Hello,

We sell foam to window and door fitters and want our own hand gun for one-component polyurethane foam in screw-on pressurised cans. We expect to sell 50,000 a year at a middle price: it must last for years, but cost counts.

The can sits upside down on the gun and weighs 1 kg full. Its collar has no published standard; take the outside thread as 35 x 3 mm. The can's stem needs a socket 8.5 mm across and 4.5 mm deep, its mouth 3.2 mm above the top of the mating thread. Pressure is 6 bar, or 10 bar in a hot van. An almost empty can, at 1 bar, should still feed.

Fitters must reach 150 mm into a joint 15 mm wide, and push on our soft straws of 5.5 mm bore. Without a can, the gun should weigh under 300 g and be under 350 mm long. It should hang on a 5 mm hook.

Flow must be adjustable, and the gun must lock shut. On release it must shut by itself at every setting, even at 10 bar. Squeezing should take no more than 30 N where the finger normally rests. Guns stand for weeks with the can on, and the foam inside must not cure. Changing cans must not empty the gun.

Site life is rough. Expect a 150 N squeeze, 25 N sideways or 40 N up or down at the tip, and a full can swung sideways at 3 g. The gun is flushed with acetone cleaner, and cured foam should come off the outside without tools.

We work with the usual trade suppliers: plastics and rubber moulders, foundries, forges, press shops, machine shops, tube and wire firms, platers, painters and hardware stockists.

Regards,
Purchasing

**Design reasoning**

## What the foam and the fitter demand

Moisture cures the foam, so the first question is where the gun shuts. The second is what carries a long barrel and a heavy can on a gun under 300 g.

- **Pressure:** 10 bar on every wet wall and seal.
- **Can:** 1 kg at 3 g is 30 N sideways, taken 190 mm up the inlet tower from the needle's axis.
- **Tip:** 25 N sideways, 40 N vertically.
- **Trigger:** 30 N in normal use, 150 N in abuse.

## Keeping air out, and the force in hand

| Choice | Taken | Alternative, and why it loses |
|---|---|---|
| Shut-off | Needle seated at the very tip | A valve in the body leaves a 6 mm bore, 180 mm long, open to air: 5 cm³ of foam to cure |
| Trigger | Lever hung above the needle | A sliding trigger passes the needle's full 57 N to the finger; the limit is 30 N |
| Flow setting | Screw behind the needle that limits its stroke | A throttle at the inlet adds a wet restriction to clog and can't lock the trigger |
| Barrel | Aluminium, 11 mm outside, 6 mm bore | Steel tube with a 1 mm wall has a 9 mm bore; a 10 x 0.75 thread, 9.1 mm at its root, leaves no wall |
| Can's place | Tower leaning back 22° | An upright tower puts the can's centre 190 × sin 22° = 71 mm further forward, away from the hand |

The barrel and nozzle reach 180 mm from the body. The barrel is 11 mm across, and 9 mm over its front part for tighter joints.

## A needle that wipes its own outlet

The outlet is 1.8 mm. The needle ends in a 1.7 mm pin that fills it and stands 0.1 mm proud when shut, so little foam stays in contact with air. A 60° cone behind the pin makes the seal.

The stroke is 4.5 mm. The 3.5 mm shank starts 4.5 mm inside the rear end of the nozzle's 4.05 mm bore and throttles the foam until the full stroke draws it out. Flow should therefore keep rising over the whole adjustment.

Pressure pushes the needle open with 1 MPa × 9.6 mm² = 9.6 N, and I allow 10 N of packing drag, still to be tested. The return spring has 1 mm wire, a 6.4 mm mean diameter and 17 active coils. Its rate is 81,500 / (8 × 6.4³ × 17) = 2.3 N/mm, which gives 37 N shut and 47 N fully open.

The trigger pushes the needle's collar about 25.5 mm below the rivet. The curl where the finger rests lies 55 to 82 mm below the rivet. At its top the finger needs (47 + 10) × 25.5 / 55 = 26 N, and less further down.

## One knob for flow and lock

The flow screw has a 10 x 1 thread. Turned in by 4.5 turns, it takes up the whole stroke and locks the trigger. The spring keeps the self-locking thread loaded, so the setting stays.

A 7 mm ball between spring and screw lets the knob turn without winding the spring. It is too large to wedge into the spring's 5.4 mm bore. With the knob at full flow, a rib on the body also stops the trigger, at 10.5°.

A 2 mm pin across the body's rear tube stands behind the screw's thread and ends its outward travel at full flow. Without it, 8 turns further out the spring would give only 19 N, against 9.6 N of pressure and about 10 N of drag. Unscrewed completely, the knob would be thrown out with the ball, and nothing would shut the needle. The screw's neck is 6 mm thick, so that the pin meets solid metal below the thread's root. For service the pin can be punched out.

## Changing cans without emptying the gun

A 6 mm PTFE ball sits under a PTFE washer with a 4 mm hole. The light spring presses with 0.8 N, so it opens at 0.8 / 12.6 mm² = 0.64 bar. With the can off, spring and trapped pressure hold the ball shut. A plastic retainer stops the ball after 1.5 mm, before it can block the way out.

The valve drops in from above. The housing that closes it seats metal to metal, which fixes the washer's squeeze at 0.2 mm, and it can be unscrewed for cleaning.

## Seals that bear acetone and propellant

I use no rubber in the wet path. The needle runs in two PTFE rings, squeezed by a hollow screw with 0.7 mm left for wear. A soft aluminium washer seals the barrel, a fibre washer the can adapter, and thread locker the wet threads.

A non-stick PTFE coat covers the outer aluminium, the trigger and the nozzle. Our coater runs it on aluminium and stainless steel but not on brass, so the wetted nozzle and valve housing are not brass. The dry brass pieces get a matching lacquer, which must be a stoved, acetone-proof one.

The coat's grade is still to be agreed with the coater. Sintered PTFE is baked at about 370 °C, which softens 6061-T6 and can blister die castings, so it must be a resin-bonded grade that cures below about 200 °C.

## Pieces and how 50,000 a year are made

| Piece | Material | Process, and what it asks |
|---|---|---|
| Body | Aluminium A380 | Die-cast on the middle plane with 1.5° draft; needle bores machined on one axis, tower passage drilled down the lean, stop pin's hole reamed across before the rear thread is tapped |
| Can adapter | Aluminium A380 | Die-cast along its axis with open arms; both ends turned and threaded |
| Barrel | Aluminium 6061-T6 | Tube turned from each end; wall thick enough for threads |
| Valve housing | Aluminium 6061-T6 | Turned from hexagon bar |
| Nozzle | Stainless 303 | Turned from hexagon bar; seat and thread in one chucking |
| Needle | Stainless 303 | Drawn rod, ends turned, then ground |
| Barrel nut, packing screw, collar, flow screw | Brass C360 | Turned from bar, with run-outs for threads |
| Trigger | Stainless 304, 2 mm | Blanked, pressed into a channel, pierced after forming |
| Pivot rivet | Steel C10C | Cold-headed; tail upset at assembly |
| Return spring, check spring | Spring steel; stainless 304 | Coiled with closed ends |
| Packing rings, seat washer | PTFE | Turned from rod |
| Retainer | Acetal | Moulded without undercuts |
| Handle core | PP | Moulded hollow on its middle plane |
| Grip skin | TPE | Moulded over the core, ending at steps |

Bought parts are the two balls, the barrel and adapter seals, the flow screw's stop pin, and the handle's M5 bolt and washer.

## A handle that stays tight

The body's tapered tang wedges into the handle. A metal boss passes through the handle's 3 mm floor, so the bolt tightens on metal and the washer traps the plastic. Creep can't slacken the bolt; whether play grows in the wedge is to be tested.

## Building it without setting any length

1. Put both packing rings into the body from the rear, and their screw through the trigger's gap.
2. Lock the nut on the barrel, add its seal, screw the barrel home and fit the nozzle.
3. Hang the trigger and set the rivet.
4. Screw the collar onto the needle and feed both in from the rear, then spring, ball and flow screw. Turn the screw in and push its stop pin across, with thread locker.
5. Fit gasket and adapter, then retainer, check spring, ball, washer and housing.
6. Tighten the packing, keeping the needle free.
7. Push on the handle and bolt it.

Nozzle and collar seat on shoulders, the needle on the nozzle's cone, and the barrel on its nut and seal. About 1 mm of free play between trigger and collar takes up the scatter in length.

## Does it answer the brief?

| Target | Verdict |
|---|---|
| Reach 150 mm in a 15 mm joint | Met: 180 mm, nowhere over 13.4 mm across |
| Under 350 mm | Met: 316 mm |
| Under 300 g | Met: 244 g |
| Can thread and stem | Met as specified; fit on cans to be tested |
| 5.5 mm straw | Met: the barb is 5.8 mm |
| 5 mm hook | Met: the slot is 7.5 mm high |
| Feeds at 1 bar | The inlet valve opens at 0.64 bar, or 0.72 bar if the washer's squeeze shifts the seat by its full 0.2 mm; the flow at 1 bar, with the ball only partly lifted, is to be tested |
| Adjustable and lockable | Met: 0 to 4.5 mm of stroke; evenness of flow to be tested |
| Shuts itself at every setting | Met by calculation: the stop pin keeps the knob within the 4.5 turns that set the flow, where the spring gives at least 37 N, against 9.6 N of pressure and about 10 N of drag. The drag, and the pin under a knob forced outward, are to be tested |
| 30 N at the finger | Met by calculation at 26 N; packing drag to be tested |
| 10 bar, no loss when changing cans | Seals to be leak-tested |
| Foam uncured for weeks | To be tested |
| Tip loads | Barrel: 40 N × 182 mm / 59.5 mm³ = 122 MPa at the thread root, plus the tension from tightening, against a yield of about 276 if the coat's bake spares the T6 temper; the tightening torque is to be set from what remains. Body's bridge: estimated 70 MPa at 25 N sideways; to be tested |
| Can at 3 g | 30 N × 155 mm / 95 mm³ = 49 MPa at the adapter's thread relief; its arms and the body's bridge to be tested |
| 150 N squeeze | Trigger: 150 N × 57 mm / 84 mm³ = about 100 MPa beside the needle slot, and about the same at the top of the curl; whole gun to be tested |
| Acetone, foam removal | To be tested; the handle, the rivet and the lacquered brass lack the non-stick coat. If foam clings to the barrel nut or knob, they must change to stainless steel, which takes it |
| Middle price | Not costed; quotes at 50,000 a year are needed before release |
| Years of site life | Not shown: a number of squeezes has to be agreed with the buyer, the return spring's fatigue worked out for it, and packing, seat and pivot cycled to it |

I accept these trade-offs:

- The finger's lever is only 2.1 to 3.2 times the needle's, so fine feathering is best near the trigger's tip.
- Forcing the knob when locked can bow the needle, at about 2.05π² × 193,000 × 7.37 / 202² = 700 N. This one stays open: the thrust that a hand can raise at the 16.4 mm knob must be worked out, and if it comes near that, the knob needs a smaller grip. A fixed stop can't help: 700 N shortens the needle by only about 0.1 mm, less than the scatter in length.
- The packing needs taking up as it wears.

design.py (build123d, millimetres) builds the pieces and their assembly, and ends with product, the parts list, where each made piece names the folder of its shop programs. Its other words: bodies: what moves as one, the first standing still; joins: how the copies of a body hold; joints: a tree, each at 0 in the pose drawn; holds_by: the pair that keeps a setting, or hand, or load; stops: copies that meet at the end of a range; followers: pushed along until they touch; springs: their two ends; order: each copy with the way it comes from, and how far; show: about six seconds of the product at work; stands: false if it is held, hung or bolted down; set: formed after fitting; in_place: wound, tied or threaded where it sits; yearly: how many are made in a year; spec: the ratings, loads, sizes and flows of such a product. Part 1 of 2:

FILE: design.py
"""Dispensing gun for one-component polyurethane foam."""
from functools import cache
from math import cos, hypot, pi, radians, sin, sqrt, tan

from build123d import *

# The needle lies on the x axis; x = 0 is the face of the body's front boss.
AXIS_HEIGHT = 109
DRAFT = 1.5

# Needle valve
TIP_X, STROKE = -180, 4.5
ORIFICE_D, PINTLE_D, PINTLE_PROUD = 1.8, 1.7, 0.1  # the shut needle fills the outlet, so the tip wipes clean
ORIFICE_LENGTH, SEAT_ANGLE, NOZZLE_BORE = 0.4, 30, 4.05
NEEDLE_D, NOSE_D, NOSE_LENGTH = 3.5, 2.8, 15  # the shank throttles the foam until the stroke draws it out of the nozzle's bore
NEEDLE_SHOULDER_X, NEEDLE_END_X, NEEDLE_THREAD, NEEDLE_RELIEF = 50, 56, (2.5, 0.45), 1.1  # the collar is screwed home on this shoulder
BARB_D, BARB_NECK_D, BARB_LENGTH = 5.8, 5.4, 8
NOZZLE_AF, NOZZLE_D, NOZZLE_SHOULDER, NOZZLE_LENGTH = 8, 9, 11.5, 20.5
NOZZLE_THREAD = (7, 0.75)  # sealed with thread locker

# Barrel and its nut
BARREL_D, BARREL_FRONT_D, TAPER_X = 11, 9, (-119, -109)
BARREL_BORE = 6
BARREL_FRONT_X, BARREL_SHOULDER_X, BARREL_END_X = TIP_X + NOZZLE_SHOULDER, -10.2, 13
BARREL_THREAD, BARREL_SEAL = (10, 0.75), (14, 10.2, 1)  # the nut clamps this washer in the boss
NUT_AF, NUT_D, NUT_HEX_LENGTH, NUT_SEAT_X = 12, 13.4, 8.4, 0.8
NUT_FRONT_X = BARREL_SHOULDER_X  # locked against the shoulder, the nut is the hexagon that the barrel is screwed home by
NUT_SKIRT_D, NUT_SKIRT_X = 10.4, -8.4  # clears the thread's run-out
SEAL_FLOOR_X = NUT_SEAT_X + BARREL_SEAL[2]

# Body
BOSS_D, BOSS_LENGTH, FRONT_TUBE_D = 17.5, 11, 13
GAP_X, GAP_TOP, GAP_HAUNCH = (36.5, 60), 8.5, (7.5, 4)
GUIDE_TUBE_D, REAR_TUBE_D, REAR_STEP_X, REAR_X = 10.6, 13, 80, 103
TUBE_END_X = 107  # the rear tube runs on past the foot, to hold the flow screw's stop pin
FLOW_STOP_D, FLOW_STOP_LENGTH, FLOW_STOP_AT = 2, 10, (REAR_X + 1, 4.2)  # touches the end of the flow screw's thread at full flow
FLOW_STOP_PAD_T, FLOW_STOP_PAD = 12, [(101, 0), (106, 0), (106, 7), (101, 7)]  # flat faces to drill the pin's hole from
TOWER_X, TOWER_LEAN = 14.5, 22
TOWER_HEAD_D, TOWER_NECK_D, TOWER_STEP, TOWER_TOP = 15.5, 13.5, 22, 35.8
TOWER_FOOT = (13.8, 9.3, 4.5)  # oval, since the die's slides can't core down the lean
PIVOT, PIVOT_BOSS_D, PIVOT_BOSS_WIDTH, PIVOT_HOLE = (50, 22.7), 10.8, 11.4, 4.1
WEB_T, WEB = 7, [(18, 0), (43, 0), (43, 26), (29, 26)]
PAD_T, PAD = 9.5, [(24, 21), (36.5, 15.8), (40, 22), (40, 26.8), (27, 26.8)]
BRIDGE_T, BRIDGE_TAPER = 9.2, 4.9  # thickest at its root, which carries barrel and can
BRIDGE = [(38, 0), (95, 0), (69.5, 28), (48, 28), (38, 24)]
HANGING_SLOT = [(56.4, 16.5), (75.3, 16.5), (68.8, 24), (56.4, 24)]
PLAQUE_AT, PLAQUE, PLAQUE_BAR, PLAQUE_DEPTH = (64, 12), (18, 5.4), (14.5, 2), 0.3
FOOT_X, FOOT_Z, FOOT_R, FOOT_NECK_T = 67.5, -9.7, 6, 5
STOP_T, STOP_Z = 4, (-4.8, -7.6)  # a rib under the guide tube reaches into the trigger and ends its swing
HANDLE_LEAN, POST_X, POST_SECTION, POST_LENGTH, POST_TAPER = 18, 89.5, (17.5, 9.8), 36, 1  # a flat tang, wedged in the handle
POST_POCKET, POST_POCKET_AT, POST_WEB = (8, 15), 15, 3.4
BOLT_BOSS_D, BOLT_SEAT, BOLT_WASHER = 8, POST_LENGTH + 3, (12, 5.3, 1)  # the boss passes through the handle's floor, so the bolt tightens on metal
BOLT_THREAD, BOLT_HOLE_DEPTH = (5, 0.8), 15
NUT_RECESS_D, BARREL_TAP_X, BARREL_HOLE_X, CHAMBER_D, CHAMBER_X = 14.25, 14.2, 15.4, 6, 19.5
NEEDLE_HOLE, GLAND_D, PACKING_X, PACKING_T = NEEDLE_D + 0.2, 6, 22.5, 2  # two PTFE rings in a reamed gland
PACKING_THREAD, PACKING_HOLE_X, PACKING_THREAD_X = (7, 0.75), 27.2, 28.4  # its crests clear the rings
GUIDE_BORE, FLOW_THREAD, FLOW_HOLE_X = 8, (10, 1), 86
TOWER_THREAD, TOWER_TAP_DEPTH, TOWER_HOLE_DEPTH, TOWER_PASSAGE_D, TOWER_PASSAGE_FOOT = (12, 1), 14, 15.5, 6.2, 2

# Can adapter and inlet valve: heights along the tower from the needle
GASKET_T, GASKET_SQUEEZE, NECK_AF = 0.8, 0.09, 16
NECK_FOOT = TOWER_TOP + GASKET_T - GASKET_SQUEEZE
SPIGOT_END, SPIGOT_BORE, RELIEF_WIDTH, GASKET_LAND = 23.3, 5, 1.5, 0.5  # the land centres the gasket
SPIGOT_RELIEF = (NECK_FOOT - GASKET_LAND - RELIEF_WIDTH, NECK_FOOT - GASKET_LAND)
ARM_FOOT, ARM_TOP, ARM_WIDTH, ARM_ROOT_WIDTH, ARMS = 47.5, 51, 6, 16, 3
RING_D, RING_FOOT, RING_TOP, RING_RELIEF_D, RING_RELIEF_WIDTH, RING_LEAD_IN = 42, 55.5, 60.5, 36, 4, 1.3
CAN_THREAD_D, CAN_THREAD_CORE, CAN_PITCH, CAN_GROOVE, CAN_FLANKS = 35.4, 33, 3, 1.4, 30  # for the screw collar of a gun-foam can, taken as 35 x 3: it has no published standard
HOUSING_D, HOUSING_TOP, STEM_SOCKET_D, STEM_SOCKET_DEPTH = 13.2, 63.7, 8.5, 4.5  # socket for the can's valve stem
HOUSING_AF, HOUSING_HEX_TOP, HOUSING_SHOULDER = 14, 54.8, ARM_TOP + 0.3  # the hexagon is tightened on a faced land of the adapter
HOUSING_THREAD, HOUSING_TAP_END, HOUSING_LAND_D, INLET_D = (10, 0.75), 42.5, HOUSING_AF, 4
SEAT_D, SEAT_T, VALVE_BORE, VALVE_FLOOR = 9.1, 2, 7, 26.5  # the valve's pieces drop into the adapter from above
SEAT_LEDGE, SEAT_SQUEEZE = HOUSING_TAP_END - SEAT_T, 0.2  # the seated housing squeezes the washer by this much
HOUSING_FOOT = SEAT_LEDGE + SEAT_T - SEAT_SQUEEZE
BALL_D, BALL_LIFT = 6, 1.5
RETAINER_D, RETAINER_T, RETAINER_BORE, RETAINER_RIB = 6.8, 4, 4.2, 1
CHECK_SPRING = dict(wire=0.4, outer=5.2, active_coils=4, free_length=7.3)

# Trigger
TRIGGER_X, TRIGGER_T, TRIGGER_WIDTH, TRIGGER_TOP = 41.2, 2, 15.8, 5.5
SHOULDER_R, FINGER_R, BLEND_Z, CURL_Z, CURL_R, CURL_ANGLE = 4, 7, -8, -32, 34, 54
EAR_D, EAR_HOLE, FLANK_EDGE = 10, 4.1, [(51.2, -3), (49, -23)]
FLANK_ON_CURL = [(10, 6.2), (26, 4.9), (38, 3.9), (47, 3), (CURL_ANGLE + 4, 2.2)]  # degrees round the curl, depth
NEEDLE_SLOT, NEEDLE_SLOT_Z = (4.2, 6.4), 0.6  # clears the needle at every angle
RIVET_D, RIVET_HEAD = 4, (7, 2.4)
RIVET_TAIL_D, RIVET_SET_HEAD, TAIL_HOLE = 3, (5.6, 1.8), 3.1  # the shoulder clamps the far ear only, so the trigger stays free
FREE_PLAY, SWING = -2.6, 10.5
STOP_X = PIVOT[0] + (PIVOT[1] - STOP_Z[1]) * tan(radians(SWING)) - (PIVOT[0] - TRIGGER_X - TRIGGER_T) / cos(radians(SWING))

# Collar, return spring and flow screw
COLLAR_X, COLLAR_NOSE_D = TRIGGER_X + TRIGGER_T, 6.2
COLLAR_GUIDE_X, COLLAR_TAIL_D = (60, 64.5), 4.6
PACKING_SCREW_AF, PACKING_SCREW_HEAD, PACKING_SCREW_X = 8, 2.8, 37.2  # bears on the packing, with 0.7 left to take up wear
THRUST_BALL_D, THRUST_BALL_X = 7, 94  # too large to wedge into the spring's end coil
RETURN_SPRING = dict(wire=1, outer=7.4, active_coils=17, free_length=43.5)
FLOW_SCREW_X, FLOW_THREAD_END_X = THRUST_BALL_X + 1, REAR_X  # the return spring loads this self-locking thread
FLOW_NECK_D, KNOB_X, KNOB_D, KNOB_T, KNURL_TEETH = 6, 116, 16.4, 4.4, 64  # the neck clears the stop pin

# Handle: rows of z, front x, back x, half width, fullness in front, fullness behind
GRIP_ROWS = [
    (-7, 52, 116, 9, 2.6, 3), (-12, 57.5, 119, 9.5, 2.6, 3), (-17, 64.5, 122, 10, 2.6, 2.9),
    (-21, 70, 123.5, 10.5, 2.6, 2.7), (-24.5, 74, 123.5, 10.7, 2.6, 2.5), (-28, 77.5, 120.5, 10.9, 2.6, 2.4),
    (-32, 81.5, 117, 11.1, 2.6, 2.3), (-38, 84.5, 115.5, 11.3, 2.6, 2.3), (-46, 85.5, 118, 11.5, 2.5, 2.3),
    (-53, 84, 121.5, 11.5, 2.4, 2.3), (-58, 81.5, 123.5, 11.5, 2.3, 2.3), (-62, 81, 125, 11.5, 2.2, 2.3),
    (-65.5, 84.5, 126.2, 11.5, 2.3, 2.3), (-68.5, 89.5, 127.2, 11.5, 2.7, 2.3), (-72, 94, 128.5, 11.5, 3.2, 2.3),
    (-80, 98.5, 131, 11.5, 3.6, 2.3), (-90, 101, 133.5, 11.5, 3.8, 2.3), (-99, 101, 135.5, 11.5, 3.8, 2.3),
    (-105, 100, 136, 11.5, 3.8, 2.3), (-112, 99, 136, 11.5, 3.8, 2.3)]
GRIP_HALF_WIDTH = max(row[3] for row in GRIP_ROWS)
SKIN_T, SKIN_TOP, HEEL_Z, FINGER_PAD_WIDTH, FINGER_PAD_END = 1.6, -13.5, -22.5, 10.4, -60
BUTT, BUTT_SLOPE, BUTT_BAND = (100, -AXIS_HEIGHT - 0.2), 12.5, 4.6
PANEL_AT, PANEL, PANEL_FRAME, PANEL_DEPTH = (107.2, -66.6), (11, 44.5), 1.8, 1
HOLLOW, HOLLOW_R, HOLLOW_SHIFT, HOLLOW_MOUTH = (22, 15.5), 7, 1.2, 110
CHIN_POCKET = [(-6, -16.5, 11.4, 9.6), (9, -13.8, 5.2, 8.4)]  # mouth and floor: depth along the post, place, length, width
SKIN_KEYS = [(82.5, -27.5, 3.4), (89, -46, 3), (89, -52.5, 4), (86.5, -59.5, 4), (92.8, -58.5, 3.4), (94, -64.5, 3.6), (110, -27.5, 4.5), (110.8, -35, 3), (106, -101, 3)]  # x, z, diameter of holes that core out thick places and lock the skin in

NEEDLE_LINE = Plane.YZ
TOWER = Plane((TOWER_X, 0, 0), x_dir=(cos(radians(TOWER_LEAN)), 0, -sin(radians(TOWER_LEAN))), z_dir=(sin(radians(TOWER_LEAN)), 0, cos(radians(TOWER_LEAN))))
BRIDGE_FACE = Plane((0, -BRIDGE_T / 2, 0), x_dir=(1, 0, 0), z_dir=(0, -cos(radians(BRIDGE_TAPER)), sin(radians(BRIDGE_TAPER))))
POST = Plane((POST_X, 0, FOOT_Z), x_dir=(cos(radians(HANDLE_LEAN)), 0, sin(radians(HANDLE_LEAN))), z_dir=(sin(radians(HANDLE_LEAN)), 0, -cos(radians(HANDLE_LEAN))))


def core(thread):
    """Tap drill of a (diameter, pitch) thread."""
    return thread[0] - thread[1]


def relief(thread):
    """Diameter of the undercut behind an outside thread."""
    return round(thread[0] - 1.4 * thread[1], 1)


def half_section(*points):
    """Half the section of a round piece about z, from (diameter, z) corners."""
    return Face(Wire.make_polygon([(d / 2, 0, z) for d, z in points]))


def round_solid(*points, at=Plane.XY):
    """A solid of revolution whose outline runs through (diameter, z) corners."""
    corners = [(0, points[0][1])] * bool(points[0][0]) + list(points) + [(0, points[-1][1])] * bool(points[-1][0])
    return at * Solid.revolve(half_section(*corners), 360, Axis.Z)


def drafted(corners, thickness, radius, edge=0, draft=DRAFT, face=None):
    """A plate about the middle plane, from (x, z) corners, drafted to both sides."""
    with BuildPart() as plate:
        with BuildSketch(Plane.XZ) as outline:
            Polygon(*corners, align=None)
            fillet(outline.vertices(), radius)
        extrude(amount=thickness / 2, taper=draft)
        if face:
            split(bisect_by=face, keep=Keep.BOTTOM)
        if edge:
            fillet(plate.faces().sort_by(Axis.Y)[0].edges(), edge)
        mirror(about=Plane.XZ)
    return plate.part


def on_ball(ball_d, diameter):
    """How far from a ball's centre a ring of this diameter touches it."""
    return sqrt(ball_d**2 - diameter**2) / 2


# ---------------------------------------------------------------- body
def post():
    """The tang under the foot: the handle's socket has the same taper."""
    with BuildPart() as tang:
        with BuildSketch(POST):
            SlotOverall(*POST_SECTION)
        extrude(amount=POST_LENGTH, taper=POST_TAPER)
        split(bisect_by=Plane.XY.offset(FOOT_Z - 3), keep=Keep.BOTTOM)
    return tang.part


def post_pocket():
    """Cores out one side of the tang."""
    with BuildPart() as pocket:
        with BuildSketch(Plane(POST.from_local_coords((0, 0, POST_POCKET_AT)), POST.x_dir, (0, 1, 0)).offset(POST_WEB / 2)):
            RectangleRounded(*POST_POCKET, 2)
        extrude(amount=POST_SECTION[1] / 2, taper=-5)
        fillet(pocket.faces().sort_by(Axis.Y)[0].edges(), 1)
    return pocket.part


@cache
def body_blank():
    """The body's outside, before any hole."""
    with BuildPart() as front:
        add(round_solid((FRONT_TUBE_D, 5), (FRONT_TUBE_D, GAP_X[0] - 6), (FRONT_TUBE_D - 1.6, GAP_X[0] + 1), (FRONT_TUBE_D - 1.6, PIVOT[0]), at=NEEDLE_LINE))
        with BuildSketch(TOWER):
            RectangleRounded(*TOWER_FOOT)
        extrude(amount=TOWER_TOP - 1)
        # Web and pad that tie the tower to the pivot
        add(drafted(WEB, WEB_T, 1.5, 1))
        fillet(front.edges(Select.NEW), 1.5)
        add(round_solid((TOWER_FOOT[1] - 1, TOWER_STEP - 8), (TOWER_NECK_D, TOWER_STEP - 2.5), (TOWER_NECK_D, TOWER_STEP - 0.7), (TOWER_HEAD_D - 1, TOWER_STEP - 0.2),
                        (TOWER_HEAD_D, TOWER_STEP + 0.5), (TOWER_HEAD_D, TOWER_TOP), at=TOWER))
        add(drafted(PAD, PAD_T, 2, 1, 5))
        add(round_solid((BOSS_D, 0), (BOSS_D, BOSS_LENGTH), (FRONT_TUBE_D - 1, BOSS_LENGTH + 0.6), at=NEEDLE_LINE))
        fillet(front.edges().filter_by(GeomType.CIRCLE).filter_by(lambda e: abs(e.radius - BOSS_D / 2) < 0.01), 0.8)
    with BuildPart() as rear:
        add(round_solid((GUIDE_TUBE_D, PIVOT[0] - 5), (GUIDE_TUBE_D, REAR_STEP_X - 1), (REAR_TUBE_D, REAR_STEP_X + 0.6), (REAR_TUBE_D, TUBE_END_X - 0.5),
                        (REAR_TUBE_D - 1, TUBE_END_X), at=NEEDLE_LINE))
        fillet(rear.edges().filter_by(GeomType.CIRCLE).filter_by_position(Axis.X, REAR_STEP_X - 2, REAR_STEP_X + 2), 2)
        # Bridge over the trigger, thinning upward, with its hanging slot; and the foot's neck
        add(drafted(BRIDGE, BRIDGE_T + 1, 3, 0.7, face=BRIDGE_FACE))
        fillet(rear.edges(Select.NEW).filter_by_position(Axis.X, PIVOT[0], REAR_X), 1.5)
        add(drafted([(FOOT_X + 0.3, 0), (FOOT_X + 0.3, FOOT_Z - 2), (REAR_X - 1, FOOT_Z - 2), (REAR_X - 1, 0)], FOOT_NECK_T, 0.5))
        fillet(rear.edges(Select.NEW).filter_by(lambda e: abs(e.center().Y) > FOOT_NECK_T / 2 - 0.01), 1)
        add(drafted(HANGING_SLOT, BRIDGE_T, 1.2, draft=-2 * DRAFT), mode=Mode.SUBTRACT)
        with BuildSketch(Plane.XZ):
            with Locations(PIVOT):
                Circle(PIVOT_BOSS_D / 2)
        extrude(amount=PIVOT_BOSS_WIDTH / 2, both=True, taper=DRAFT)
        # Sunken panel with a raised bar on each side of the bridge
        with BuildSketch(BRIDGE_FACE):
            with Locations(PLAQUE_AT):
                RectangleRounded(*PLAQUE, 0.8)
                RectangleRounded(*PLAQUE_BAR, 0.6, mode=Mode.SUBTRACT)
        plaque = extrude(amount=PLAQUE_DEPTH, dir=(0, 1, 0), both=True, mode=Mode.SUBTRACT)
        mirror(plaque, Plane.XZ, mode=Mode.SUBTRACT)
        # Half-round foot, and the post that the handle is bolted to
        add(round_solid((2 * FOOT_R, FOOT_X - 1), (2 * FOOT_R, REAR_X + 1), at=NEEDLE_LINE.shift_origin((0, 0, FOOT_Z)))
            & drafted([(FOOT_X, FOOT_Z), (FOOT_X, -20), (REAR_X, -20), (REAR_X, FOOT_Z)], 14, 0.5))
        fillet(rear.edges(Select.NEW).filter_by(Axis.X), 0.6)
        add([post(), round_solid((BOLT_BOSS_D, POST_LENGTH), (BOLT_BOSS_D - 0.2, BOLT_SEAT), at=POST)])
        add([post_pocket(), post_pocket().mirror(Plane.XZ)], mode=Mode.SUBTRACT)
    with BuildPart() as body:
        add([front.part, rear.part])
        haunch = [(GAP_X[1], GAP_TOP - GAP_HAUNCH[1]), (GAP_X[1] - GAP_HAUNCH[0], GAP_TOP)]
        add(drafted([(GAP_X[0], -12), (GAP_X[1], -12), *haunch, (GAP_X[0], GAP_TOP)], 20, 2.4, draft=-DRAFT), mode=Mode.SUBTRACT)
        top, foot = STOP_Z
        add(drafted([(STOP_X, foot), (FOOT_X + 2, foot - 0.8), (FOOT_X + 2, top + 0.5), (STOP_X - 0.5, top)], STOP_T, 0.5))
        add(drafted(FLOW_STOP_PAD, FLOW_STOP_PAD_T, 0.5))
    return body.part

def make_body():
    with BuildPart() as body:
        add(body_blank())
        add(round_solid((NUT_RECESS_D, 0), (NUT_RECESS_D, SEAL_FLOOR_X), (BARREL_THREAD[0], SEAL_FLOOR_X), (BARREL_THREAD[0], BARREL_TAP_X), (core(BARREL_THREAD), BARREL_TAP_X),
                        (core(BARREL_THREAD), BARREL_HOLE_X), (CHAMBER_D, BARREL_HOLE_X), (CHAMBER_D, CHAMBER_X), (NEEDLE_HOLE, CHAMBER_X),
                        (NEEDLE_HOLE, PACKING_X), (GLAND_D, PACKING_X), (GLAND_D, PACKING_HOLE_X), (core(PACKING_THREAD), PACKING_HOLE_X), (core(PACKING_THREAD), PACKING_THREAD_X),
                        (PACKING_THREAD[0], PACKING_THREAD_X), (PACKING_THREAD[0], GAP_X[0] + 1), (GUIDE_BORE, GAP_X[0] + 1),
                        (GUIDE_BORE, FLOW_HOLE_X), (core(FLOW_THREAD), FLOW_HOLE_X), (core(FLOW_THREAD), FLOW_HOLE_X + 2),
                        (FLOW_THREAD[0], FLOW_HOLE_X + 2), (FLOW_THREAD[0], TUBE_END_X + 1), at=NEEDLE_LINE), mode=Mode.SUBTRACT)
        floor, tapped = TOWER_TOP - TOWER_HOLE_DEPTH, TOWER_TOP - TOWER_TAP_DEPTH
        add(round_solid((TOWER_PASSAGE_D, TOWER_PASSAGE_FOOT), (TOWER_PASSAGE_D, floor), (core(TOWER_THREAD), floor), (core(TOWER_THREAD), tapped),
                        (TOWER_THREAD[0], tapped), (TOWER_THREAD[0], TOWER_TOP), at=TOWER), mode=Mode.SUBTRACT)
        floor = BOLT_SEAT - BOLT_HOLE_DEPTH
        add(round_solid((core(BOLT_THREAD), floor), (core(BOLT_THREAD), floor + 2), (BOLT_THREAD[0], floor + 2), (BOLT_THREAD[0], BOLT_SEAT), at=POST), mode=Mode.SUBTRACT)
        with Locations(Plane.XZ * Pos(*PIVOT)):
            Cylinder(PIVOT_HOLE / 2, 2 * PIVOT_BOSS_WIDTH, mode=Mode.SUBTRACT)
        with Locations(Plane.XZ * Pos(*FLOW_STOP_AT)):
            Cylinder(FLOW_STOP_D / 2, 2 * FLOW_STOP_PAD_T, mode=Mode.SUBTRACT)
    return body.part


# ---------------------------------------------------------------- handle
def spine(z):
    """x of the handle's widest line at height z."""
    return PANEL_AT[0] + (PANEL_AT[1] - z) * tan(radians(HANDLE_LEAN))


def grip_section(z, front, back, half, full_front, full_back):
    """One half of the handle's outline at height z, with draft from the middle plane."""
    widest = spine(z)
    points = []
    for k in range(13):
        t = pi * k / 12
        power, depth = (full_front, widest - front) if k > 6 else (full_back, back - widest)
        reach = (abs(cos(t)) ** power + abs(sin(t)) ** power) ** (-1 / power)
        y = half * reach * sin(t)
        points.append((widest + (depth - 0.05 * y) * reach * cos(t), y, z))
    curve = Edge.make_spline(points, [(-0.3, 3, 0), (-0.3, -3, 0)], parameters=list(range(13)), scale=False)
    return Wire([curve, Edge.make_line(points[-1], points[0])])

def grip_loft(inset):
    """One half of the handle's flowing body, less an inset all round."""
    sections = []
    for k, (z, front, back, half, *full) in enumerate(GRIP_ROWS):
        above, below = GRIP_ROWS[max(k - 1, 0)], GRIP_ROWS[min(k + 1, len(GRIP_ROWS) - 1)]
        step = [inset * hypot(1, (below[i] - above[i]) / (below[0] - above[0])) for i in (1, 2)]
        rim = inset * max(0, 1 - abs(z - HEEL_Z) / 12)  # the skin is thicker round the heel
        sections.append(grip_section(z, front + step[0], back - step[1] - 1.5 * rim, half - inset - rim / 3, *full))
    return Solid.make_loft(sections)


def butt_line(rise):
    """Rear and front corner of a line that runs at this height over the butt."""
    return [(x, BUTT[1] + rise + (x - BUTT[0]) * tan(radians(BUTT_SLOPE))) for x in (145, 60)]


def panel(inset):
    """The label panel's outline, as (x, z) corners."""
    place = Pos(*PANEL_AT) * Rot(0, 0, HANDLE_LEAN)
    return [tuple((place * Pos(i * (PANEL[0] / 2 - inset), j * (PANEL[1] / 2 - inset))).position)[:2] for i, j in ((-1, -1), (1, -1), (1, 1), (-1, 1))]


@cache
def handle_half():
    """Half of the whole handle, core and skin together, solid."""
    with BuildPart() as half:
        add(grip_loft(0))
        add(drafted([(FOOT_X, FOOT_Z), (FOOT_X, butt_line(0)[1][1] + 1.3), butt_line(0)[0], (145, HEEL_Z), (REAR_X + 2.5, HEEL_Z), (REAR_X, FOOT_Z)], 30, 1.2), mode=Mode.INTERSECT)
        fillet(half.faces().sort_by(Axis.Z)[0].edges().filter_by(GeomType.BSPLINE), 1.8)
        with BuildSketch(Plane.XZ.offset(-(GRIP_HALF_WIDTH - PANEL_DEPTH - 0.3))):
            Polygon(*panel(PANEL_FRAME), align=None)
        extrude(amount=-3, mode=Mode.SUBTRACT)
    return half.part


@cache
def skin_room():
    """Where the soft skin may lie: outside the core, between its bands, clear of finger pad and panel."""
    with BuildPart() as room:
        add(drafted([(FOOT_X + 4.5, SKIN_TOP), (FOOT_X + 1.5, SKIN_TOP - 3.5), (FOOT_X + 1.5, HEEL_Z), *butt_line(BUTT_BAND)[::-1], (145, SKIN_TOP)], 32, 1, draft=-DRAFT))
        with BuildSketch(Plane.YZ.offset(55)):
            SlotOverall(-2 * FINGER_PAD_END, FINGER_PAD_WIDTH, rotation=90)
        extrude(amount=37, mode=Mode.SUBTRACT)
        add(drafted(panel(0), 40, 1, draft=0.5), mode=Mode.SUBTRACT)
        add(grip_loft(SKIN_T), mode=Mode.SUBTRACT)
        for x, z, d in SKIN_KEYS:
            add(round_solid((d + 0.6, -16), (d, 0), at=Plane.XZ.shift_origin((x, 0, z))))
    return room.part


def handle_hollow():
    """The room that the bolt is reached through."""
    with BuildPart() as hollow:
        with BuildSketch(POST.offset(HOLLOW_MOUTH)):
            with Locations((HOLLOW_SHIFT, 0)):
                RectangleRounded(*HOLLOW, HOLLOW_R)
        extrude(amount=BOLT_SEAT - HOLLOW_MOUTH, taper=1)
    return hollow.part


def handle_cradle():
    """The room for the body's foot and post, and a pocket in the chin."""
    with BuildPart() as cradle:
        add(round_solid((2 * FOOT_R, FOOT_X - 3), (2 * FOOT_R, REAR_X + 3), at=NEEDLE_LINE.shift_origin((0, 0, FOOT_Z))))
        add([post(), round_solid((BOLT_BOSS_D + 0.3, POST_LENGTH), (BOLT_BOSS_D + 0.2, BOLT_SEAT), at=POST)])
        for depth, place, length, width in CHIN_POCKET:
            with BuildSketch(POST.offset(depth)):
                with Locations((place, 0)):
                    RectangleRounded(length, width, 2.5)
        loft()
    return cradle.part


def make_handle_core():
    with BuildPart() as handle:
        add(handle_half())
        add(skin_room(), mode=Mode.SUBTRACT)
        mirror(about=Plane.XZ)
        add([handle_hollow(), handle_cradle()], mode=Mode.SUBTRACT)
    return handle.part


def make_grip_skin():
    with BuildPart() as skin:
        add(handle_half())
        add(skin_room(), mode=Mode.INTERSECT)
        mirror(about=Plane.XZ)
    return skin.part


# ---------------------------------------------------------------- trigger
def trigger_form(inset):
    """The channel's outside (inset 0) or inside (inset one thickness), solid and untrimmed."""
    def section(z, radius):
        with BuildSketch(Plane.XY.offset(z)) as sketch:
            with Locations((TRIGGER_X + inset, 0)):
                Rectangle(18 - inset, TRIGGER_WIDTH - 2 * inset, align=(Align.MIN, Align.CENTER))
            fillet(sketch.vertices().group_by(Axis.X)[0], radius - inset)
        return sketch.sketch.face()
    with BuildPart() as form:
        extrude(section(BLEND_Z, SHOULDER_R), 42, dir=(0, 0, 1))
        loft([section(BLEND_Z, SHOULDER_R), section(CURL_Z, FINGER_R)], ruled=True)
        revolve(section(CURL_Z, FINGER_R), Axis((TRIGGER_X - CURL_R, 0, CURL_Z), (0, 1, 0)), CURL_ANGLE + 20)
    return form.part


def on_curl(angle, depth):
    """(x, z) of a point so many degrees round the curl and so deep behind its front."""
    return (TRIGGER_X - CURL_R + (CURL_R + depth) * cos(radians(angle)), CURL_Z - (CURL_R + depth) * sin(radians(angle)))


def make_trigger():
    ear_front, ear_back = PIVOT[0] - EAR_D / 2 + 0.3, PIVOT[0] + EAR_D / 2 - 0.6
    flank = [*FLANK_EDGE, *(on_curl(*place) for place in FLANK_ON_CURL)]
    with BuildPart() as trigger:
        add(trigger_form(0))
        add(trigger_form(TRIGGER_T), mode=Mode.SUBTRACT)
        # Side outline: two ears, and flanks that run out toward the tip
        with BuildSketch(Plane.XZ):
            with BuildLine():
                Polyline(flank[-1], on_curl(CURL_ANGLE + 4, -3), (TRIGGER_X - 5, TRIGGER_TOP))
                FilletPolyline((TRIGGER_X - 5, TRIGGER_TOP), (ear_front - 0.8, TRIGGER_TOP), (ear_front, PIVOT[1]), radius=1.2)
                Line((ear_front, PIVOT[1]), (ear_back, PIVOT[1]))
                Spline((ear_back, PIVOT[1]), *flank)
            make_face()
            with Locations(PIVOT):
                Circle(EAR_D / 2)
                Circle(TAIL_HOLE / 2, mode=Mode.SUBTRACT)
        extrude(amount=TRIGGER_WIDTH, both=True, mode=Mode.INTERSECT)
        with BuildSketch(Plane.XZ):
            with Locations(PIVOT):
                Circle(EAR_HOLE / 2)
        extrude(amount=TRIGGER_WIDTH, mode=Mode.SUBTRACT)
        # The tip is round and blunt
        with BuildSketch():
            with Locations((on_curl(CURL_ANGLE, 0)[0], 0)):
                SlotOverall(50, TRIGGER_WIDTH + 0.4, align=(Align.MIN, Align.CENTER))
        extrude(amount=2 * (CURL_R - CURL_Z), both=True, mode=Mode.INTERSECT)
        with BuildSketch(NEEDLE_LINE.offset(TRIGGER_X)):
            with Locations((0, NEEDLE_SLOT_Z)):
                SlotOverall(NEEDLE_SLOT[1], NEEDLE_SLOT[0], rotation=90)
        extrude(amount=2 * TRIGGER_T, both=True, mode=Mode.SUBTRACT)
    return trigger.part


# ---------------------------------------------------------------- can adapter
CAN_THREAD_START = RING_FOOT - CAN_PITCH / 2
CAST_BORE = (CAN_THREAD_CORE - 1.8, CAN_THREAD_CORE - 1.2)  # at the arms and under the ring
RING_OUTSIDE = [(RING_D, RING_FOOT), (RING_D - 0.3, RING_TOP - 0.4), (RING_D - 1.1, RING_TOP)]


@cache
def adapter_frame():
    """Hexagon neck, three arms and their posts, drafted downward."""
    with BuildPart() as frame:
        with BuildSketch(Plane.XY.offset(RING_FOOT)):
            with PolarLocations(0, ARMS):
                Polygon((0, -ARM_ROOT_WIDTH / 2), (RING_D / 2 + 1, -ARM_WIDTH / 2), (RING_D / 2 + 1, ARM_WIDTH / 2), (0, ARM_ROOT_WIDTH / 2), align=None)
        extrude(amount=ARM_FOOT - RING_FOOT, taper=2)
        revolve(half_section((10, ARM_FOOT), (RING_D - 7, ARM_FOOT), (RING_D - 0.5, ARM_FOOT + 1.6), (RING_D, RING_FOOT), (CAST_BORE[1], RING_FOOT),
                             (CAST_BORE[0], ARM_TOP), (10, ARM_TOP)).rotate(Axis.Z, 180 / ARMS), Axis.Z, mode=Mode.INTERSECT)
        with BuildSketch(Plane.XY.offset(ARM_TOP)) as neck:
            RegularPolygon(NECK_AF / 2 + 0.2, 6, major_radius=False)
            fillet(neck.vertices(), 2)
        extrude(amount=NECK_FOOT - ARM_TOP, taper=1)
    return frame.part


def make_adapter():
    with BuildPart() as adapter:
        add(adapter_frame())
        revolve(half_section(*RING_OUTSIDE, (CAN_THREAD_CORE + 2 * RING_LEAD_IN, RING_TOP), (CAN_THREAD_CORE, RING_TOP - RING_LEAD_IN), (CAN_THREAD_CORE, RING_FOOT)), Axis.Z)
        add(round_solid((TOWER_THREAD[0] - 1.4, SPIGOT_END), (TOWER_THREAD[0], SPIGOT_END + 0.7), (TOWER_THREAD[0], SPIGOT_RELIEF[0]),
                        *((relief(TOWER_THREAD), z) for z in SPIGOT_RELIEF), (TOWER_THREAD[0], SPIGOT_RELIEF[1]), (TOWER_THREAD[0], NECK_FOOT)))
        add(round_solid((HOUSING_LAND_D, ARM_TOP), (HOUSING_LAND_D, HOUSING_SHOULDER)))
        add(round_solid((RING_RELIEF_D, RING_FOOT - RING_RELIEF_WIDTH), (RING_RELIEF_D, RING_FOOT)), mode=Mode.SUBTRACT)
        add(round_solid((SPIGOT_BORE, SPIGOT_END), (SPIGOT_BORE, VALVE_FLOOR), (VALVE_BORE, VALVE_FLOOR), (VALVE_BORE, SEAT_LEDGE), (core(HOUSING_THREAD), SEAT_LEDGE),
                        (core(HOUSING_THREAD), HOUSING_TAP_END), (HOUSING_THREAD[0], HOUSING_TAP_END), (HOUSING_THREAD[0], HOUSING_SHOULDER)), mode=Mode.SUBTRACT)
        start, flank = CAN_THREAD_START, (CAN_THREAD_D - CAN_THREAD_CORE + 0.6) / 2 * tan(radians(CAN_FLANKS / 2))
        groove = half_section((CAN_THREAD_CORE - 0.6, start - CAN_GROOVE / 2 - flank), (CAN_THREAD_D, start - CAN_GROOVE / 2),
                              (CAN_THREAD_D, start + CAN_GROOVE / 2), (CAN_THREAD_CORE - 0.6, start + CAN_GROOVE / 2 + flank))
        turn = Solid.sweep(groove, Wire([Edge.make_helix(CAN_PITCH, CAN_PITCH, CAN_THREAD_CORE / 2, (0, 0, start))]), is_frenet=True)
        for k in range(3):
            add(Pos(0, 0, k * CAN_PITCH) * turn, mode=Mode.SUBTRACT)
    return adapter.part


HOUSING_NOSE = [(SEAT_D - 0.3, HOUSING_FOOT), (SEAT_D - 0.3, HOUSING_TAP_END + 0.8), (HOUSING_THREAD[0], HOUSING_TAP_END + 1.4)]
HOUSING_CORNERS = HOUSING_AF + 1.8
HOUSING_HEAD = [(HOUSING_D - 1, HOUSING_TOP), (HOUSING_D, HOUSING_TOP - 0.5), (HOUSING_D, HOUSING_HEX_TOP), (HOUSING_AF + 0.2, HOUSING_HEX_TOP), (HOUSING_CORNERS, HOUSING_HEX_TOP - 0.5)]


def make_valve_housing():
    socket_floor, neck = HOUSING_TOP - STEM_SOCKET_DEPTH, HOUSING_SHOULDER - RELIEF_WIDTH
    with BuildPart() as housing:
        add(round_solid(*HOUSING_NOSE, (HOUSING_THREAD[0], neck), (relief(HOUSING_THREAD), neck), (relief(HOUSING_THREAD), HOUSING_SHOULDER),
                        (HOUSING_CORNERS, HOUSING_SHOULDER), *HOUSING_HEAD[::-1]))
        add(hexagon(HOUSING_AF, HOUSING_FOOT, HOUSING_TOP), mode=Mode.INTERSECT)
        add(round_solid((INLET_D, HOUSING_FOOT), (INLET_D, socket_floor), (STEM_SOCKET_D, socket_floor), (STEM_SOCKET_D, HOUSING_TOP)), mode=Mode.SUBTRACT)
    return housing.part


def make_seat_washer():
    return tube(SEAT_D, INLET_D, SEAT_T)


BALL_HEIGHT = SEAT_LEDGE - on_ball(BALL_D, INLET_D)


def make_retainer():
    stop = BALL_HEIGHT - BALL_D / 2 - BALL_LIFT - VALVE_FLOOR
    with BuildPart() as retainer:
        revolve(half_section((RETAINER_BORE - 0.2, 0), (RETAINER_D, 0), (RETAINER_D - 0.2, RETAINER_T), (RETAINER_BORE, RETAINER_T)), Axis.Z)
        # Three ribs, which rise inside the spring and stop the ball
        for reach, height in ((RETAINER_BORE / 2 + 0.4, RETAINER_T), (RETAINER_BORE / 2 - 0.2, stop)):
            with BuildSketch():
                with PolarLocations(0, 3):
                    Rectangle(reach, RETAINER_RIB, align=(Align.MIN, Align.CENTER))
            extrude(amount=height, taper=1)
    return retainer.part


# ---------------------------------------------------------------- turned pieces, along z
def hexagon(across_flats, start, end):
    with BuildPart() as bar:
        with BuildSketch(Plane.XY.offset(start)):
            RegularPolygon(across_flats / 2, 6, major_radius=False)
        extrude(amount=end - start)
    return bar.part


def on_seat(diameter):
    """Distance from the tip at which the seat's cone has this diameter."""
    return ORIFICE_LENGTH + (diameter - ORIFICE_D) / 2 / tan(radians(SEAT_ANGLE))


BARB = [(BARB_D - 1.8, 0), (BARB_D - 0.5, 0.6), (BARB_D, 1.5), (BARB_D, 3.6), (BARB_NECK_D, 4.2), (BARB_D + 0.2, 6), (BARB_D + 0.2, BARB_LENGTH)]


def make_nozzle():
    with BuildPart() as nozzle:
        add(round_solid(*BARB, (NOZZLE_D - 0.6, BARB_LENGTH), (NOZZLE_D, BARB_LENGTH + 0.3), (NOZZLE_D, NOZZLE_SHOULDER), (relief(NOZZLE_THREAD), NOZZLE_SHOULDER),
                        (relief(NOZZLE_THREAD), NOZZLE_SHOULDER + 1.5), (NOZZLE_THREAD[0], NOZZLE_SHOULDER + 1.5),
                        (NOZZLE_THREAD[0], NOZZLE_LENGTH - 0.5), (NOZZLE_THREAD[0] - 1, NOZZLE_LENGTH)))
        add(hexagon(NOZZLE_AF, 0, NOZZLE_LENGTH), mode=Mode.INTERSECT)
        add(round_solid((ORIFICE_D, 0), (ORIFICE_D, ORIFICE_LENGTH), (NOZZLE_BORE, on_seat(NOZZLE_BORE)), (NOZZLE_BORE, NOZZLE_LENGTH)), mode=Mode.SUBTRACT)
    return nozzle.part


NEEDLE_POINT = [(PINTLE_D, -PINTLE_PROUD), (PINTLE_D, on_seat(PINTLE_D)), (NOSE_D, on_seat(NOSE_D)), (NOSE_D, NOSE_LENGTH), (NEEDLE_D, NOSE_LENGTH + 1)]
NEEDLE_SHOULDER, NEEDLE_END = NEEDLE_SHOULDER_X - TIP_X, NEEDLE_END_X - TIP_X


def make_needle():
    thread, neck = NEEDLE_THREAD[0], NEEDLE_SHOULDER + NEEDLE_RELIEF
    with BuildPart() as needle:
        add(round_solid(*NEEDLE_POINT, (NEEDLE_D, NEEDLE_SHOULDER), (relief(NEEDLE_THREAD), NEEDLE_SHOULDER), (relief(NEEDLE_THREAD), neck),
                        (thread, neck), (thread, NEEDLE_END - 0.3), (thread - 0.6, NEEDLE_END)))
    return needle.part

BARREL_FRONT = [(BARREL_FRONT_D - 0.4, BARREL_FRONT_X), (BARREL_FRONT_D, BARREL_FRONT_X + 1), (BARREL_FRONT_D, TAPER_X[0]), (BARREL_D, TAPER_X[1])]
BARREL_TAPPED_X = TIP_X + NOZZLE_LENGTH + 1.5


def make_barrel():
    thread, tapped = BARREL_THREAD[0], BARREL_TAPPED_X
    with BuildPart() as barrel:
        add(round_solid(*BARREL_FRONT, (BARREL_D, BARREL_SHOULDER_X), (thread, BARREL_SHOULDER_X), (thread, BARREL_END_X - 0.5), (thread - 1, BARREL_END_X)))
        add(round_solid((NOZZLE_THREAD[0], BARREL_FRONT_X), (NOZZLE_THREAD[0], tapped), (core(NOZZLE_THREAD), tapped), (core(NOZZLE_THREAD), tapped + 2),
                        (BARREL_BORE, tapped + 2), (BARREL_BORE, BARREL_END_X)), mode=Mode.SUBTRACT)
    return barrel.part


def make_barrel_nut():
    hex_end = NUT_FRONT_X + NUT_HEX_LENGTH
    with BuildPart() as nut:
        add(round_solid((NUT_AF, NUT_FRONT_X), (NUT_D, NUT_FRONT_X + 0.4), (NUT_D, NUT_SEAT_X)))
        add(hexagon(NUT_AF, NUT_FRONT_X, hex_end), mode=Mode.INTERSECT)
        add(round_solid((NUT_D, hex_end), (NUT_D, NUT_SEAT_X)))
        add(round_solid((NUT_SKIRT_D, NUT_FRONT_X), (NUT_SKIRT_D, NUT_SKIRT_X), (BARREL_THREAD[0], NUT_SKIRT_X), (BARREL_THREAD[0], NUT_SEAT_X)), mode=Mode.SUBTRACT)
    return nut.part


def make_packing_ring():
    return tube(GLAND_D, NEEDLE_D, PACKING_T)


GLAND_NOSE = [(GLAND_D - 0.1, PACKING_X + 2 * PACKING_T), (GLAND_D - 0.1, PACKING_THREAD_X + 1.7), (PACKING_THREAD[0], PACKING_THREAD_X + 2.2)]  # fully taken up, the thread stays clear of the tap's run-out


def make_packing_screw():
    nose, head_end = GLAND_NOSE[0][1], PACKING_SCREW_X + PACKING_SCREW_HEAD
    with BuildPart() as screw:
        add(round_solid(*GLAND_NOSE, (PACKING_THREAD[0], PACKING_SCREW_X - 1.5), (relief(PACKING_THREAD), PACKING_SCREW_X - 1.5),
                        (relief(PACKING_THREAD), PACKING_SCREW_X), (PACKING_SCREW_AF + 0.8, PACKING_SCREW_X), (PACKING_SCREW_AF + 0.8, head_end - 0.4), (PACKING_SCREW_AF, head_end)))
        add(hexagon(PACKING_SCREW_AF, nose, head_end), mode=Mode.INTERSECT)
        add(round_solid((NEEDLE_HOLE, nose), (NEEDLE_HOLE, head_end)), mode=Mode.SUBTRACT)
    return screw.part


COLLAR_END_X = THRUST_BALL_X - THRUST_BALL_D / 2 - STROKE
COLLAR_D, COLLAR_HOLE, COLLAR_TAPPED_X = GUIDE_BORE - 0.1, NEEDLE_D + 0.05, NEEDLE_END_X + 1

def make_collar():
    front, back = COLLAR_GUIDE_X
    with BuildPart() as collar:
        add(round_solid((COLLAR_NOSE_D - 0.6, COLLAR_X), (COLLAR_NOSE_D, COLLAR_X + 0.3), (COLLAR_NOSE_D, front), (COLLAR_D - 0.6, front), (COLLAR_D, front + 0.3),
                        (COLLAR_D, back), (COLLAR_TAIL_D, back), (COLLAR_TAIL_D, COLLAR_END_X - 0.6), (COLLAR_TAIL_D - 1.2, COLLAR_END_X)))
        add(round_solid((COLLAR_HOLE, COLLAR_X), (COLLAR_HOLE, NEEDLE_SHOULDER_X), (NEEDLE_THREAD[0], NEEDLE_SHOULDER_X), (NEEDLE_THREAD[0], COLLAR_TAPPED_X),
                        (core(NEEDLE_THREAD), COLLAR_TAPPED_X), (core(NEEDLE_THREAD), COLLAR_TAPPED_X + 1)), mode=Mode.SUBTRACT)
    return collar.part


CUP_TIP_X = THRUST_BALL_X + THRUST_BALL_D / 2 * sqrt(2)  # a 90 degree cup centres the thrust ball


def make_flow_screw():
    back = KNOB_X + KNOB_T
    with BuildPart() as screw:
        add(round_solid((FLOW_THREAD[0] - 1.4, FLOW_SCREW_X), (FLOW_THREAD[0], FLOW_SCREW_X + 0.7), (FLOW_THREAD[0], FLOW_THREAD_END_X - 0.5), (FLOW_THREAD[0] - 1, FLOW_THREAD_END_X), (FLOW_NECK_D, FLOW_THREAD_END_X),
                        (FLOW_NECK_D, KNOB_X), (KNOB_D - 0.8, KNOB_X), (KNOB_D, KNOB_X + 0.4), (KNOB_D, back - 0.4), (KNOB_D - 0.8, back)))
        add(round_solid((2 * (CUP_TIP_X - FLOW_SCREW_X), FLOW_SCREW_X), (0, CUP_TIP_X)), mode=Mode.SUBTRACT)
        with BuildSketch(Plane.XY.offset(KNOB_X)):
            with PolarLocations(KNOB_D / 2, KNURL_TEETH):
                Rectangle(0.4, 0.4, rotation=45)
        extrude(amount=KNOB_T, mode=Mode.SUBTRACT)
    return screw.part


# ---------------------------------------------------------------- springs and bought parts
def spring_seat(spring, ball_d):
    """How far from a ball's centre this spring's end coil bears on it."""
    return on_ball(ball_d, spring["outer"] - 2 * spring["wire"])


RETURN_SPRING["fitted_length"] = THRUST_BALL_X - spring_seat(RETURN_SPRING, THRUST_BALL_D) - COLLAR_GUIDE_X[1]
CHECK_SPRING["fitted_length"] = BALL_HEIGHT - spring_seat(CHECK_SPRING, BALL_D) - VALVE_FLOOR - RETAINER_T


def tube(outer, inner, length):
    with BuildPart() as part:
        Cylinder(outer / 2, length, align=(Align.CENTER, Align.CENTER, Align.MIN))
        Hole(inner / 2)
    return part.part


def coil(spring):
    return tube(spring["outer"], spring["outer"] - 2 * spring["wire"], spring["fitted_length"])


def make_return_spring():
    return coil(RETURN_SPRING)


def make_check_spring():
    return coil(CHECK_SPRING)


def make_gasket():
    return tube(TOWER_HEAD_D, TOWER_THREAD[0] + 0.2, GASKET_T)


def make_ball(diameter):
    with BuildPart() as ball:
        Sphere(diameter / 2)
    return ball.part


RIVET_GRIP = TRIGGER_WIDTH + 0.1
RIVET_SHANK = [(RIVET_TAIL_D, 0), (RIVET_TAIL_D, TRIGGER_T), (RIVET_D, TRIGGER_T), (RIVET_D, RIVET_GRIP)]


def dome(diameter, height):
    """A rivet's round head, standing on z = 0."""
    radius = (diameter**2 / 4 + height**2) / (2 * height)
    with BuildPart() as head:
        with Locations((0, 0, height - radius)):
            Sphere(radius)
        split(bisect_by=Plane.XY)
    return head.part


def make_pivot_rivet():
    with BuildPart() as rivet:
        add(round_solid(*RIVET_SHANK))
        add([Pos(0, 0, RIVET_GRIP) * dome(*RIVET_HEAD), Rot(180, 0, 0) * dome(*RIVET_SET_HEAD)])
    return rivet.part


def make_handle_bolt():
    with BuildPart() as bolt:
        add(round_solid((BOLT_THREAD[0], -12), (BOLT_THREAD[0], 0), (9.5, 0), (9.5, 1.7), (5.7, 3.7)))
    return bolt.part


def make_stop_pin():
    with BuildPart() as pin:
        add(round_solid((FLOW_STOP_D - 0.4, 0), (FLOW_STOP_D, 0.2), (FLOW_STOP_D, FLOW_STOP_LENGTH - 0.2), (FLOW_STOP_D - 0.4, FLOW_STOP_LENGTH)))
    return pin.part


LIFT = Pos(0, 0, AXIS_HEIGHT)
ON_NEEDLE, ON_TOWER = LIFT * NEEDLE_LINE.location, LIFT * TOWER.location

if __name__ == "__main__":
    assembly = Compound(children=[
        LIFT * make_body(),  # Body-1
        ON_NEEDLE * make_barrel(),  # Barrel-1
        ON_NEEDLE * Rot(0, 0, 20) * make_barrel_nut(),  # Barrel nut-1
        ON_NEEDLE * Pos(0, 0, NUT_SEAT_X) * tube(*BARREL_SEAL),  # Barrel seal-1
        ON_NEEDLE * Pos(0, 0, TIP_X) * Rot(0, 0, 20) * make_nozzle(),  # Nozzle-1
        ON_NEEDLE * Pos(0, 0, TIP_X) * make_needle(),  # Needle-1
        *[ON_NEEDLE * Pos(0, 0, PACKING_X + k * PACKING_T) * make_packing_ring() for k in range(2)],  # Packing ring
        ON_NEEDLE * make_packing_screw(),  # Packing screw-1
        ON_NEEDLE * make_collar(),  # Collar-1
        ON_NEEDLE * Pos(0, 0, COLLAR_GUIDE_X[1]) * make_return_spring(),  # Return spring-1
        ON_NEEDLE * Pos(0, 0, THRUST_BALL_X) * make_ball(THRUST_BALL_D),  # Thrust ball-1
        ON_NEEDLE * make_flow_screw(),  # Flow screw-1
        LIFT * Plane.XZ.location * Pos(*FLOW_STOP_AT, -FLOW_STOP_LENGTH / 2) * make_stop_pin(),  # Stop pin-1
        LIFT * make_trigger(),  # Trigger-1
        LIFT * Plane.XZ.location * Pos(*PIVOT, -TRIGGER_WIDTH / 2) * make_pivot_rivet(),  # Pivot rivet-1
        ON_TOWER * Pos(0, 0, TOWER_TOP - GASKET_SQUEEZE / 2) * make_gasket(),  # Gasket-1
        ON_TOWER * make_adapter(),  # Adapter-1
        ON_TOWER * make_valve_housing(),  # Valve housing-1
        ON_TOWER * Pos(0, 0, SEAT_LEDGE) * make_seat_washer(),  # Seat washer-1
        ON_TOWER * Pos(0, 0, BALL_HEIGHT) * make_ball(BALL_D),  # Check ball-1
        ON_TOWER * Pos(0, 0, VALVE_FLOOR + RETAINER_T) * make_check_spring(),  # Check spring-1
        ON_TOWER * Pos(0, 0, VALVE_FLOOR) * make_retainer(),  # Retainer-1
        LIFT * make_handle_core(),  # Handle core-1
        LIFT * make_grip_skin(),  # Grip skin-1
        LIFT * POST.location * Pos(0, 0, BOLT_SEAT) * tube(*BOLT_WASHER),  # Handle washer-1
        LIFT * POST.location * Pos(0, 0, BOLT_SEAT + BOLT_WASHER[2]) * make_handle_bolt(),  # Handle bolt-1
    ])


def needle_point(x, z=0):
    return [x, 0, AXIS_HEIGHT + z]


def tower_point(height):
    return list((ON_TOWER * Pos(0, 0, height)).position)


def thread(male, size, start, end):
    return {"male": male, "d": size[0], "pitch": size[1], "from": [0, 0, start], "to": [0, 0, end]}


def body_thread(size, plane, start, end):
    return {**thread(False, size, 0, 0), "from": list(plane.from_local_coords((0, 0, start))), "to": list(plane.from_local_coords((0, 0, end)))}


COATED = "#2b2e32 paint"
LACQUERED = COATED  # the brass pieces, which the foam doesn't reach, have a lacquer of that colour
UP_TOWER, DOWN_POST = list(TOWER.z_dir), list(POST.z_dir)
DOWN_TOWER, FRONT, REAR = list(-TOWER.z_dir), [-1, 0, 0], [1, 0, 0]
LOCK = -360 * STROKE / FLOW_THREAD[1]
INLET = tower_point(HOUSING_TOP - STEM_SOCKET_DEPTH)

product = {
    "name": "Foam gun",
    "yearly": 50000,
    "pieces": {
        "Body": {"folder": "body", "material": "aluminium A380", "finish": COATED, "threads": [
            body_thread(BARREL_THREAD, NEEDLE_LINE, SEAL_FLOOR_X, BARREL_TAP_X),
            body_thread(PACKING_THREAD, NEEDLE_LINE, PACKING_THREAD_X, GAP_X[0]),
            body_thread(FLOW_THREAD, NEEDLE_LINE, FLOW_HOLE_X + 2, TUBE_END_X),
            body_thread(TOWER_THREAD, TOWER, TOWER_TOP - TOWER_TAP_DEPTH, TOWER_TOP)]},
        "Barrel": {"folder": "barrel", "material": "aluminium 6061-T6", "finish": COATED, "threads": [
            thread(True, BARREL_THREAD, BARREL_SHOULDER_X + 1.2, BARREL_END_X), thread(False, NOZZLE_THREAD, BARREL_FRONT_X, BARREL_TAPPED_X)]},
        "Barrel nut": {"folder": "barrel_nut", "material": "brass C360", "finish": LACQUERED, "threads": [thread(False, BARREL_THREAD, NUT_SKIRT_X, NUT_SEAT_X)]},
        # Nozzle and valve housing are not brass, so that they take the PTFE coat
        "Nozzle": {"folder": "nozzle", "material": "stainless steel 303", "finish": COATED, "threads": [thread(True, NOZZLE_THREAD, NOZZLE_SHOULDER + 1.5, NOZZLE_LENGTH)]},
        "Needle": {"folder": "needle", "material": "stainless steel 303", "finish": "stainless steel", "threads": [thread(True, NEEDLE_THREAD, NEEDLE_SHOULDER + NEEDLE_RELIEF, NEEDLE_END)]},
        "Packing ring": {"folder": "packing_ring", "material": "PTFE", "finish": "white plastic"},
        "Packing screw": {"folder": "packing_screw", "material": "brass C360", "finish": LACQUERED, "threads": [thread(True, PACKING_THREAD, GLAND_NOSE[1][1], PACKING_SCREW_X - 1.5)]},
        "Collar": {"folder": "collar", "material": "brass C360", "finish": LACQUERED, "threads": [thread(False, NEEDLE_THREAD, NEEDLE_SHOULDER_X, COLLAR_TAPPED_X)]},
        "Return spring": {"folder": "return_spring", "material": "spring steel", "finish": "steel"},
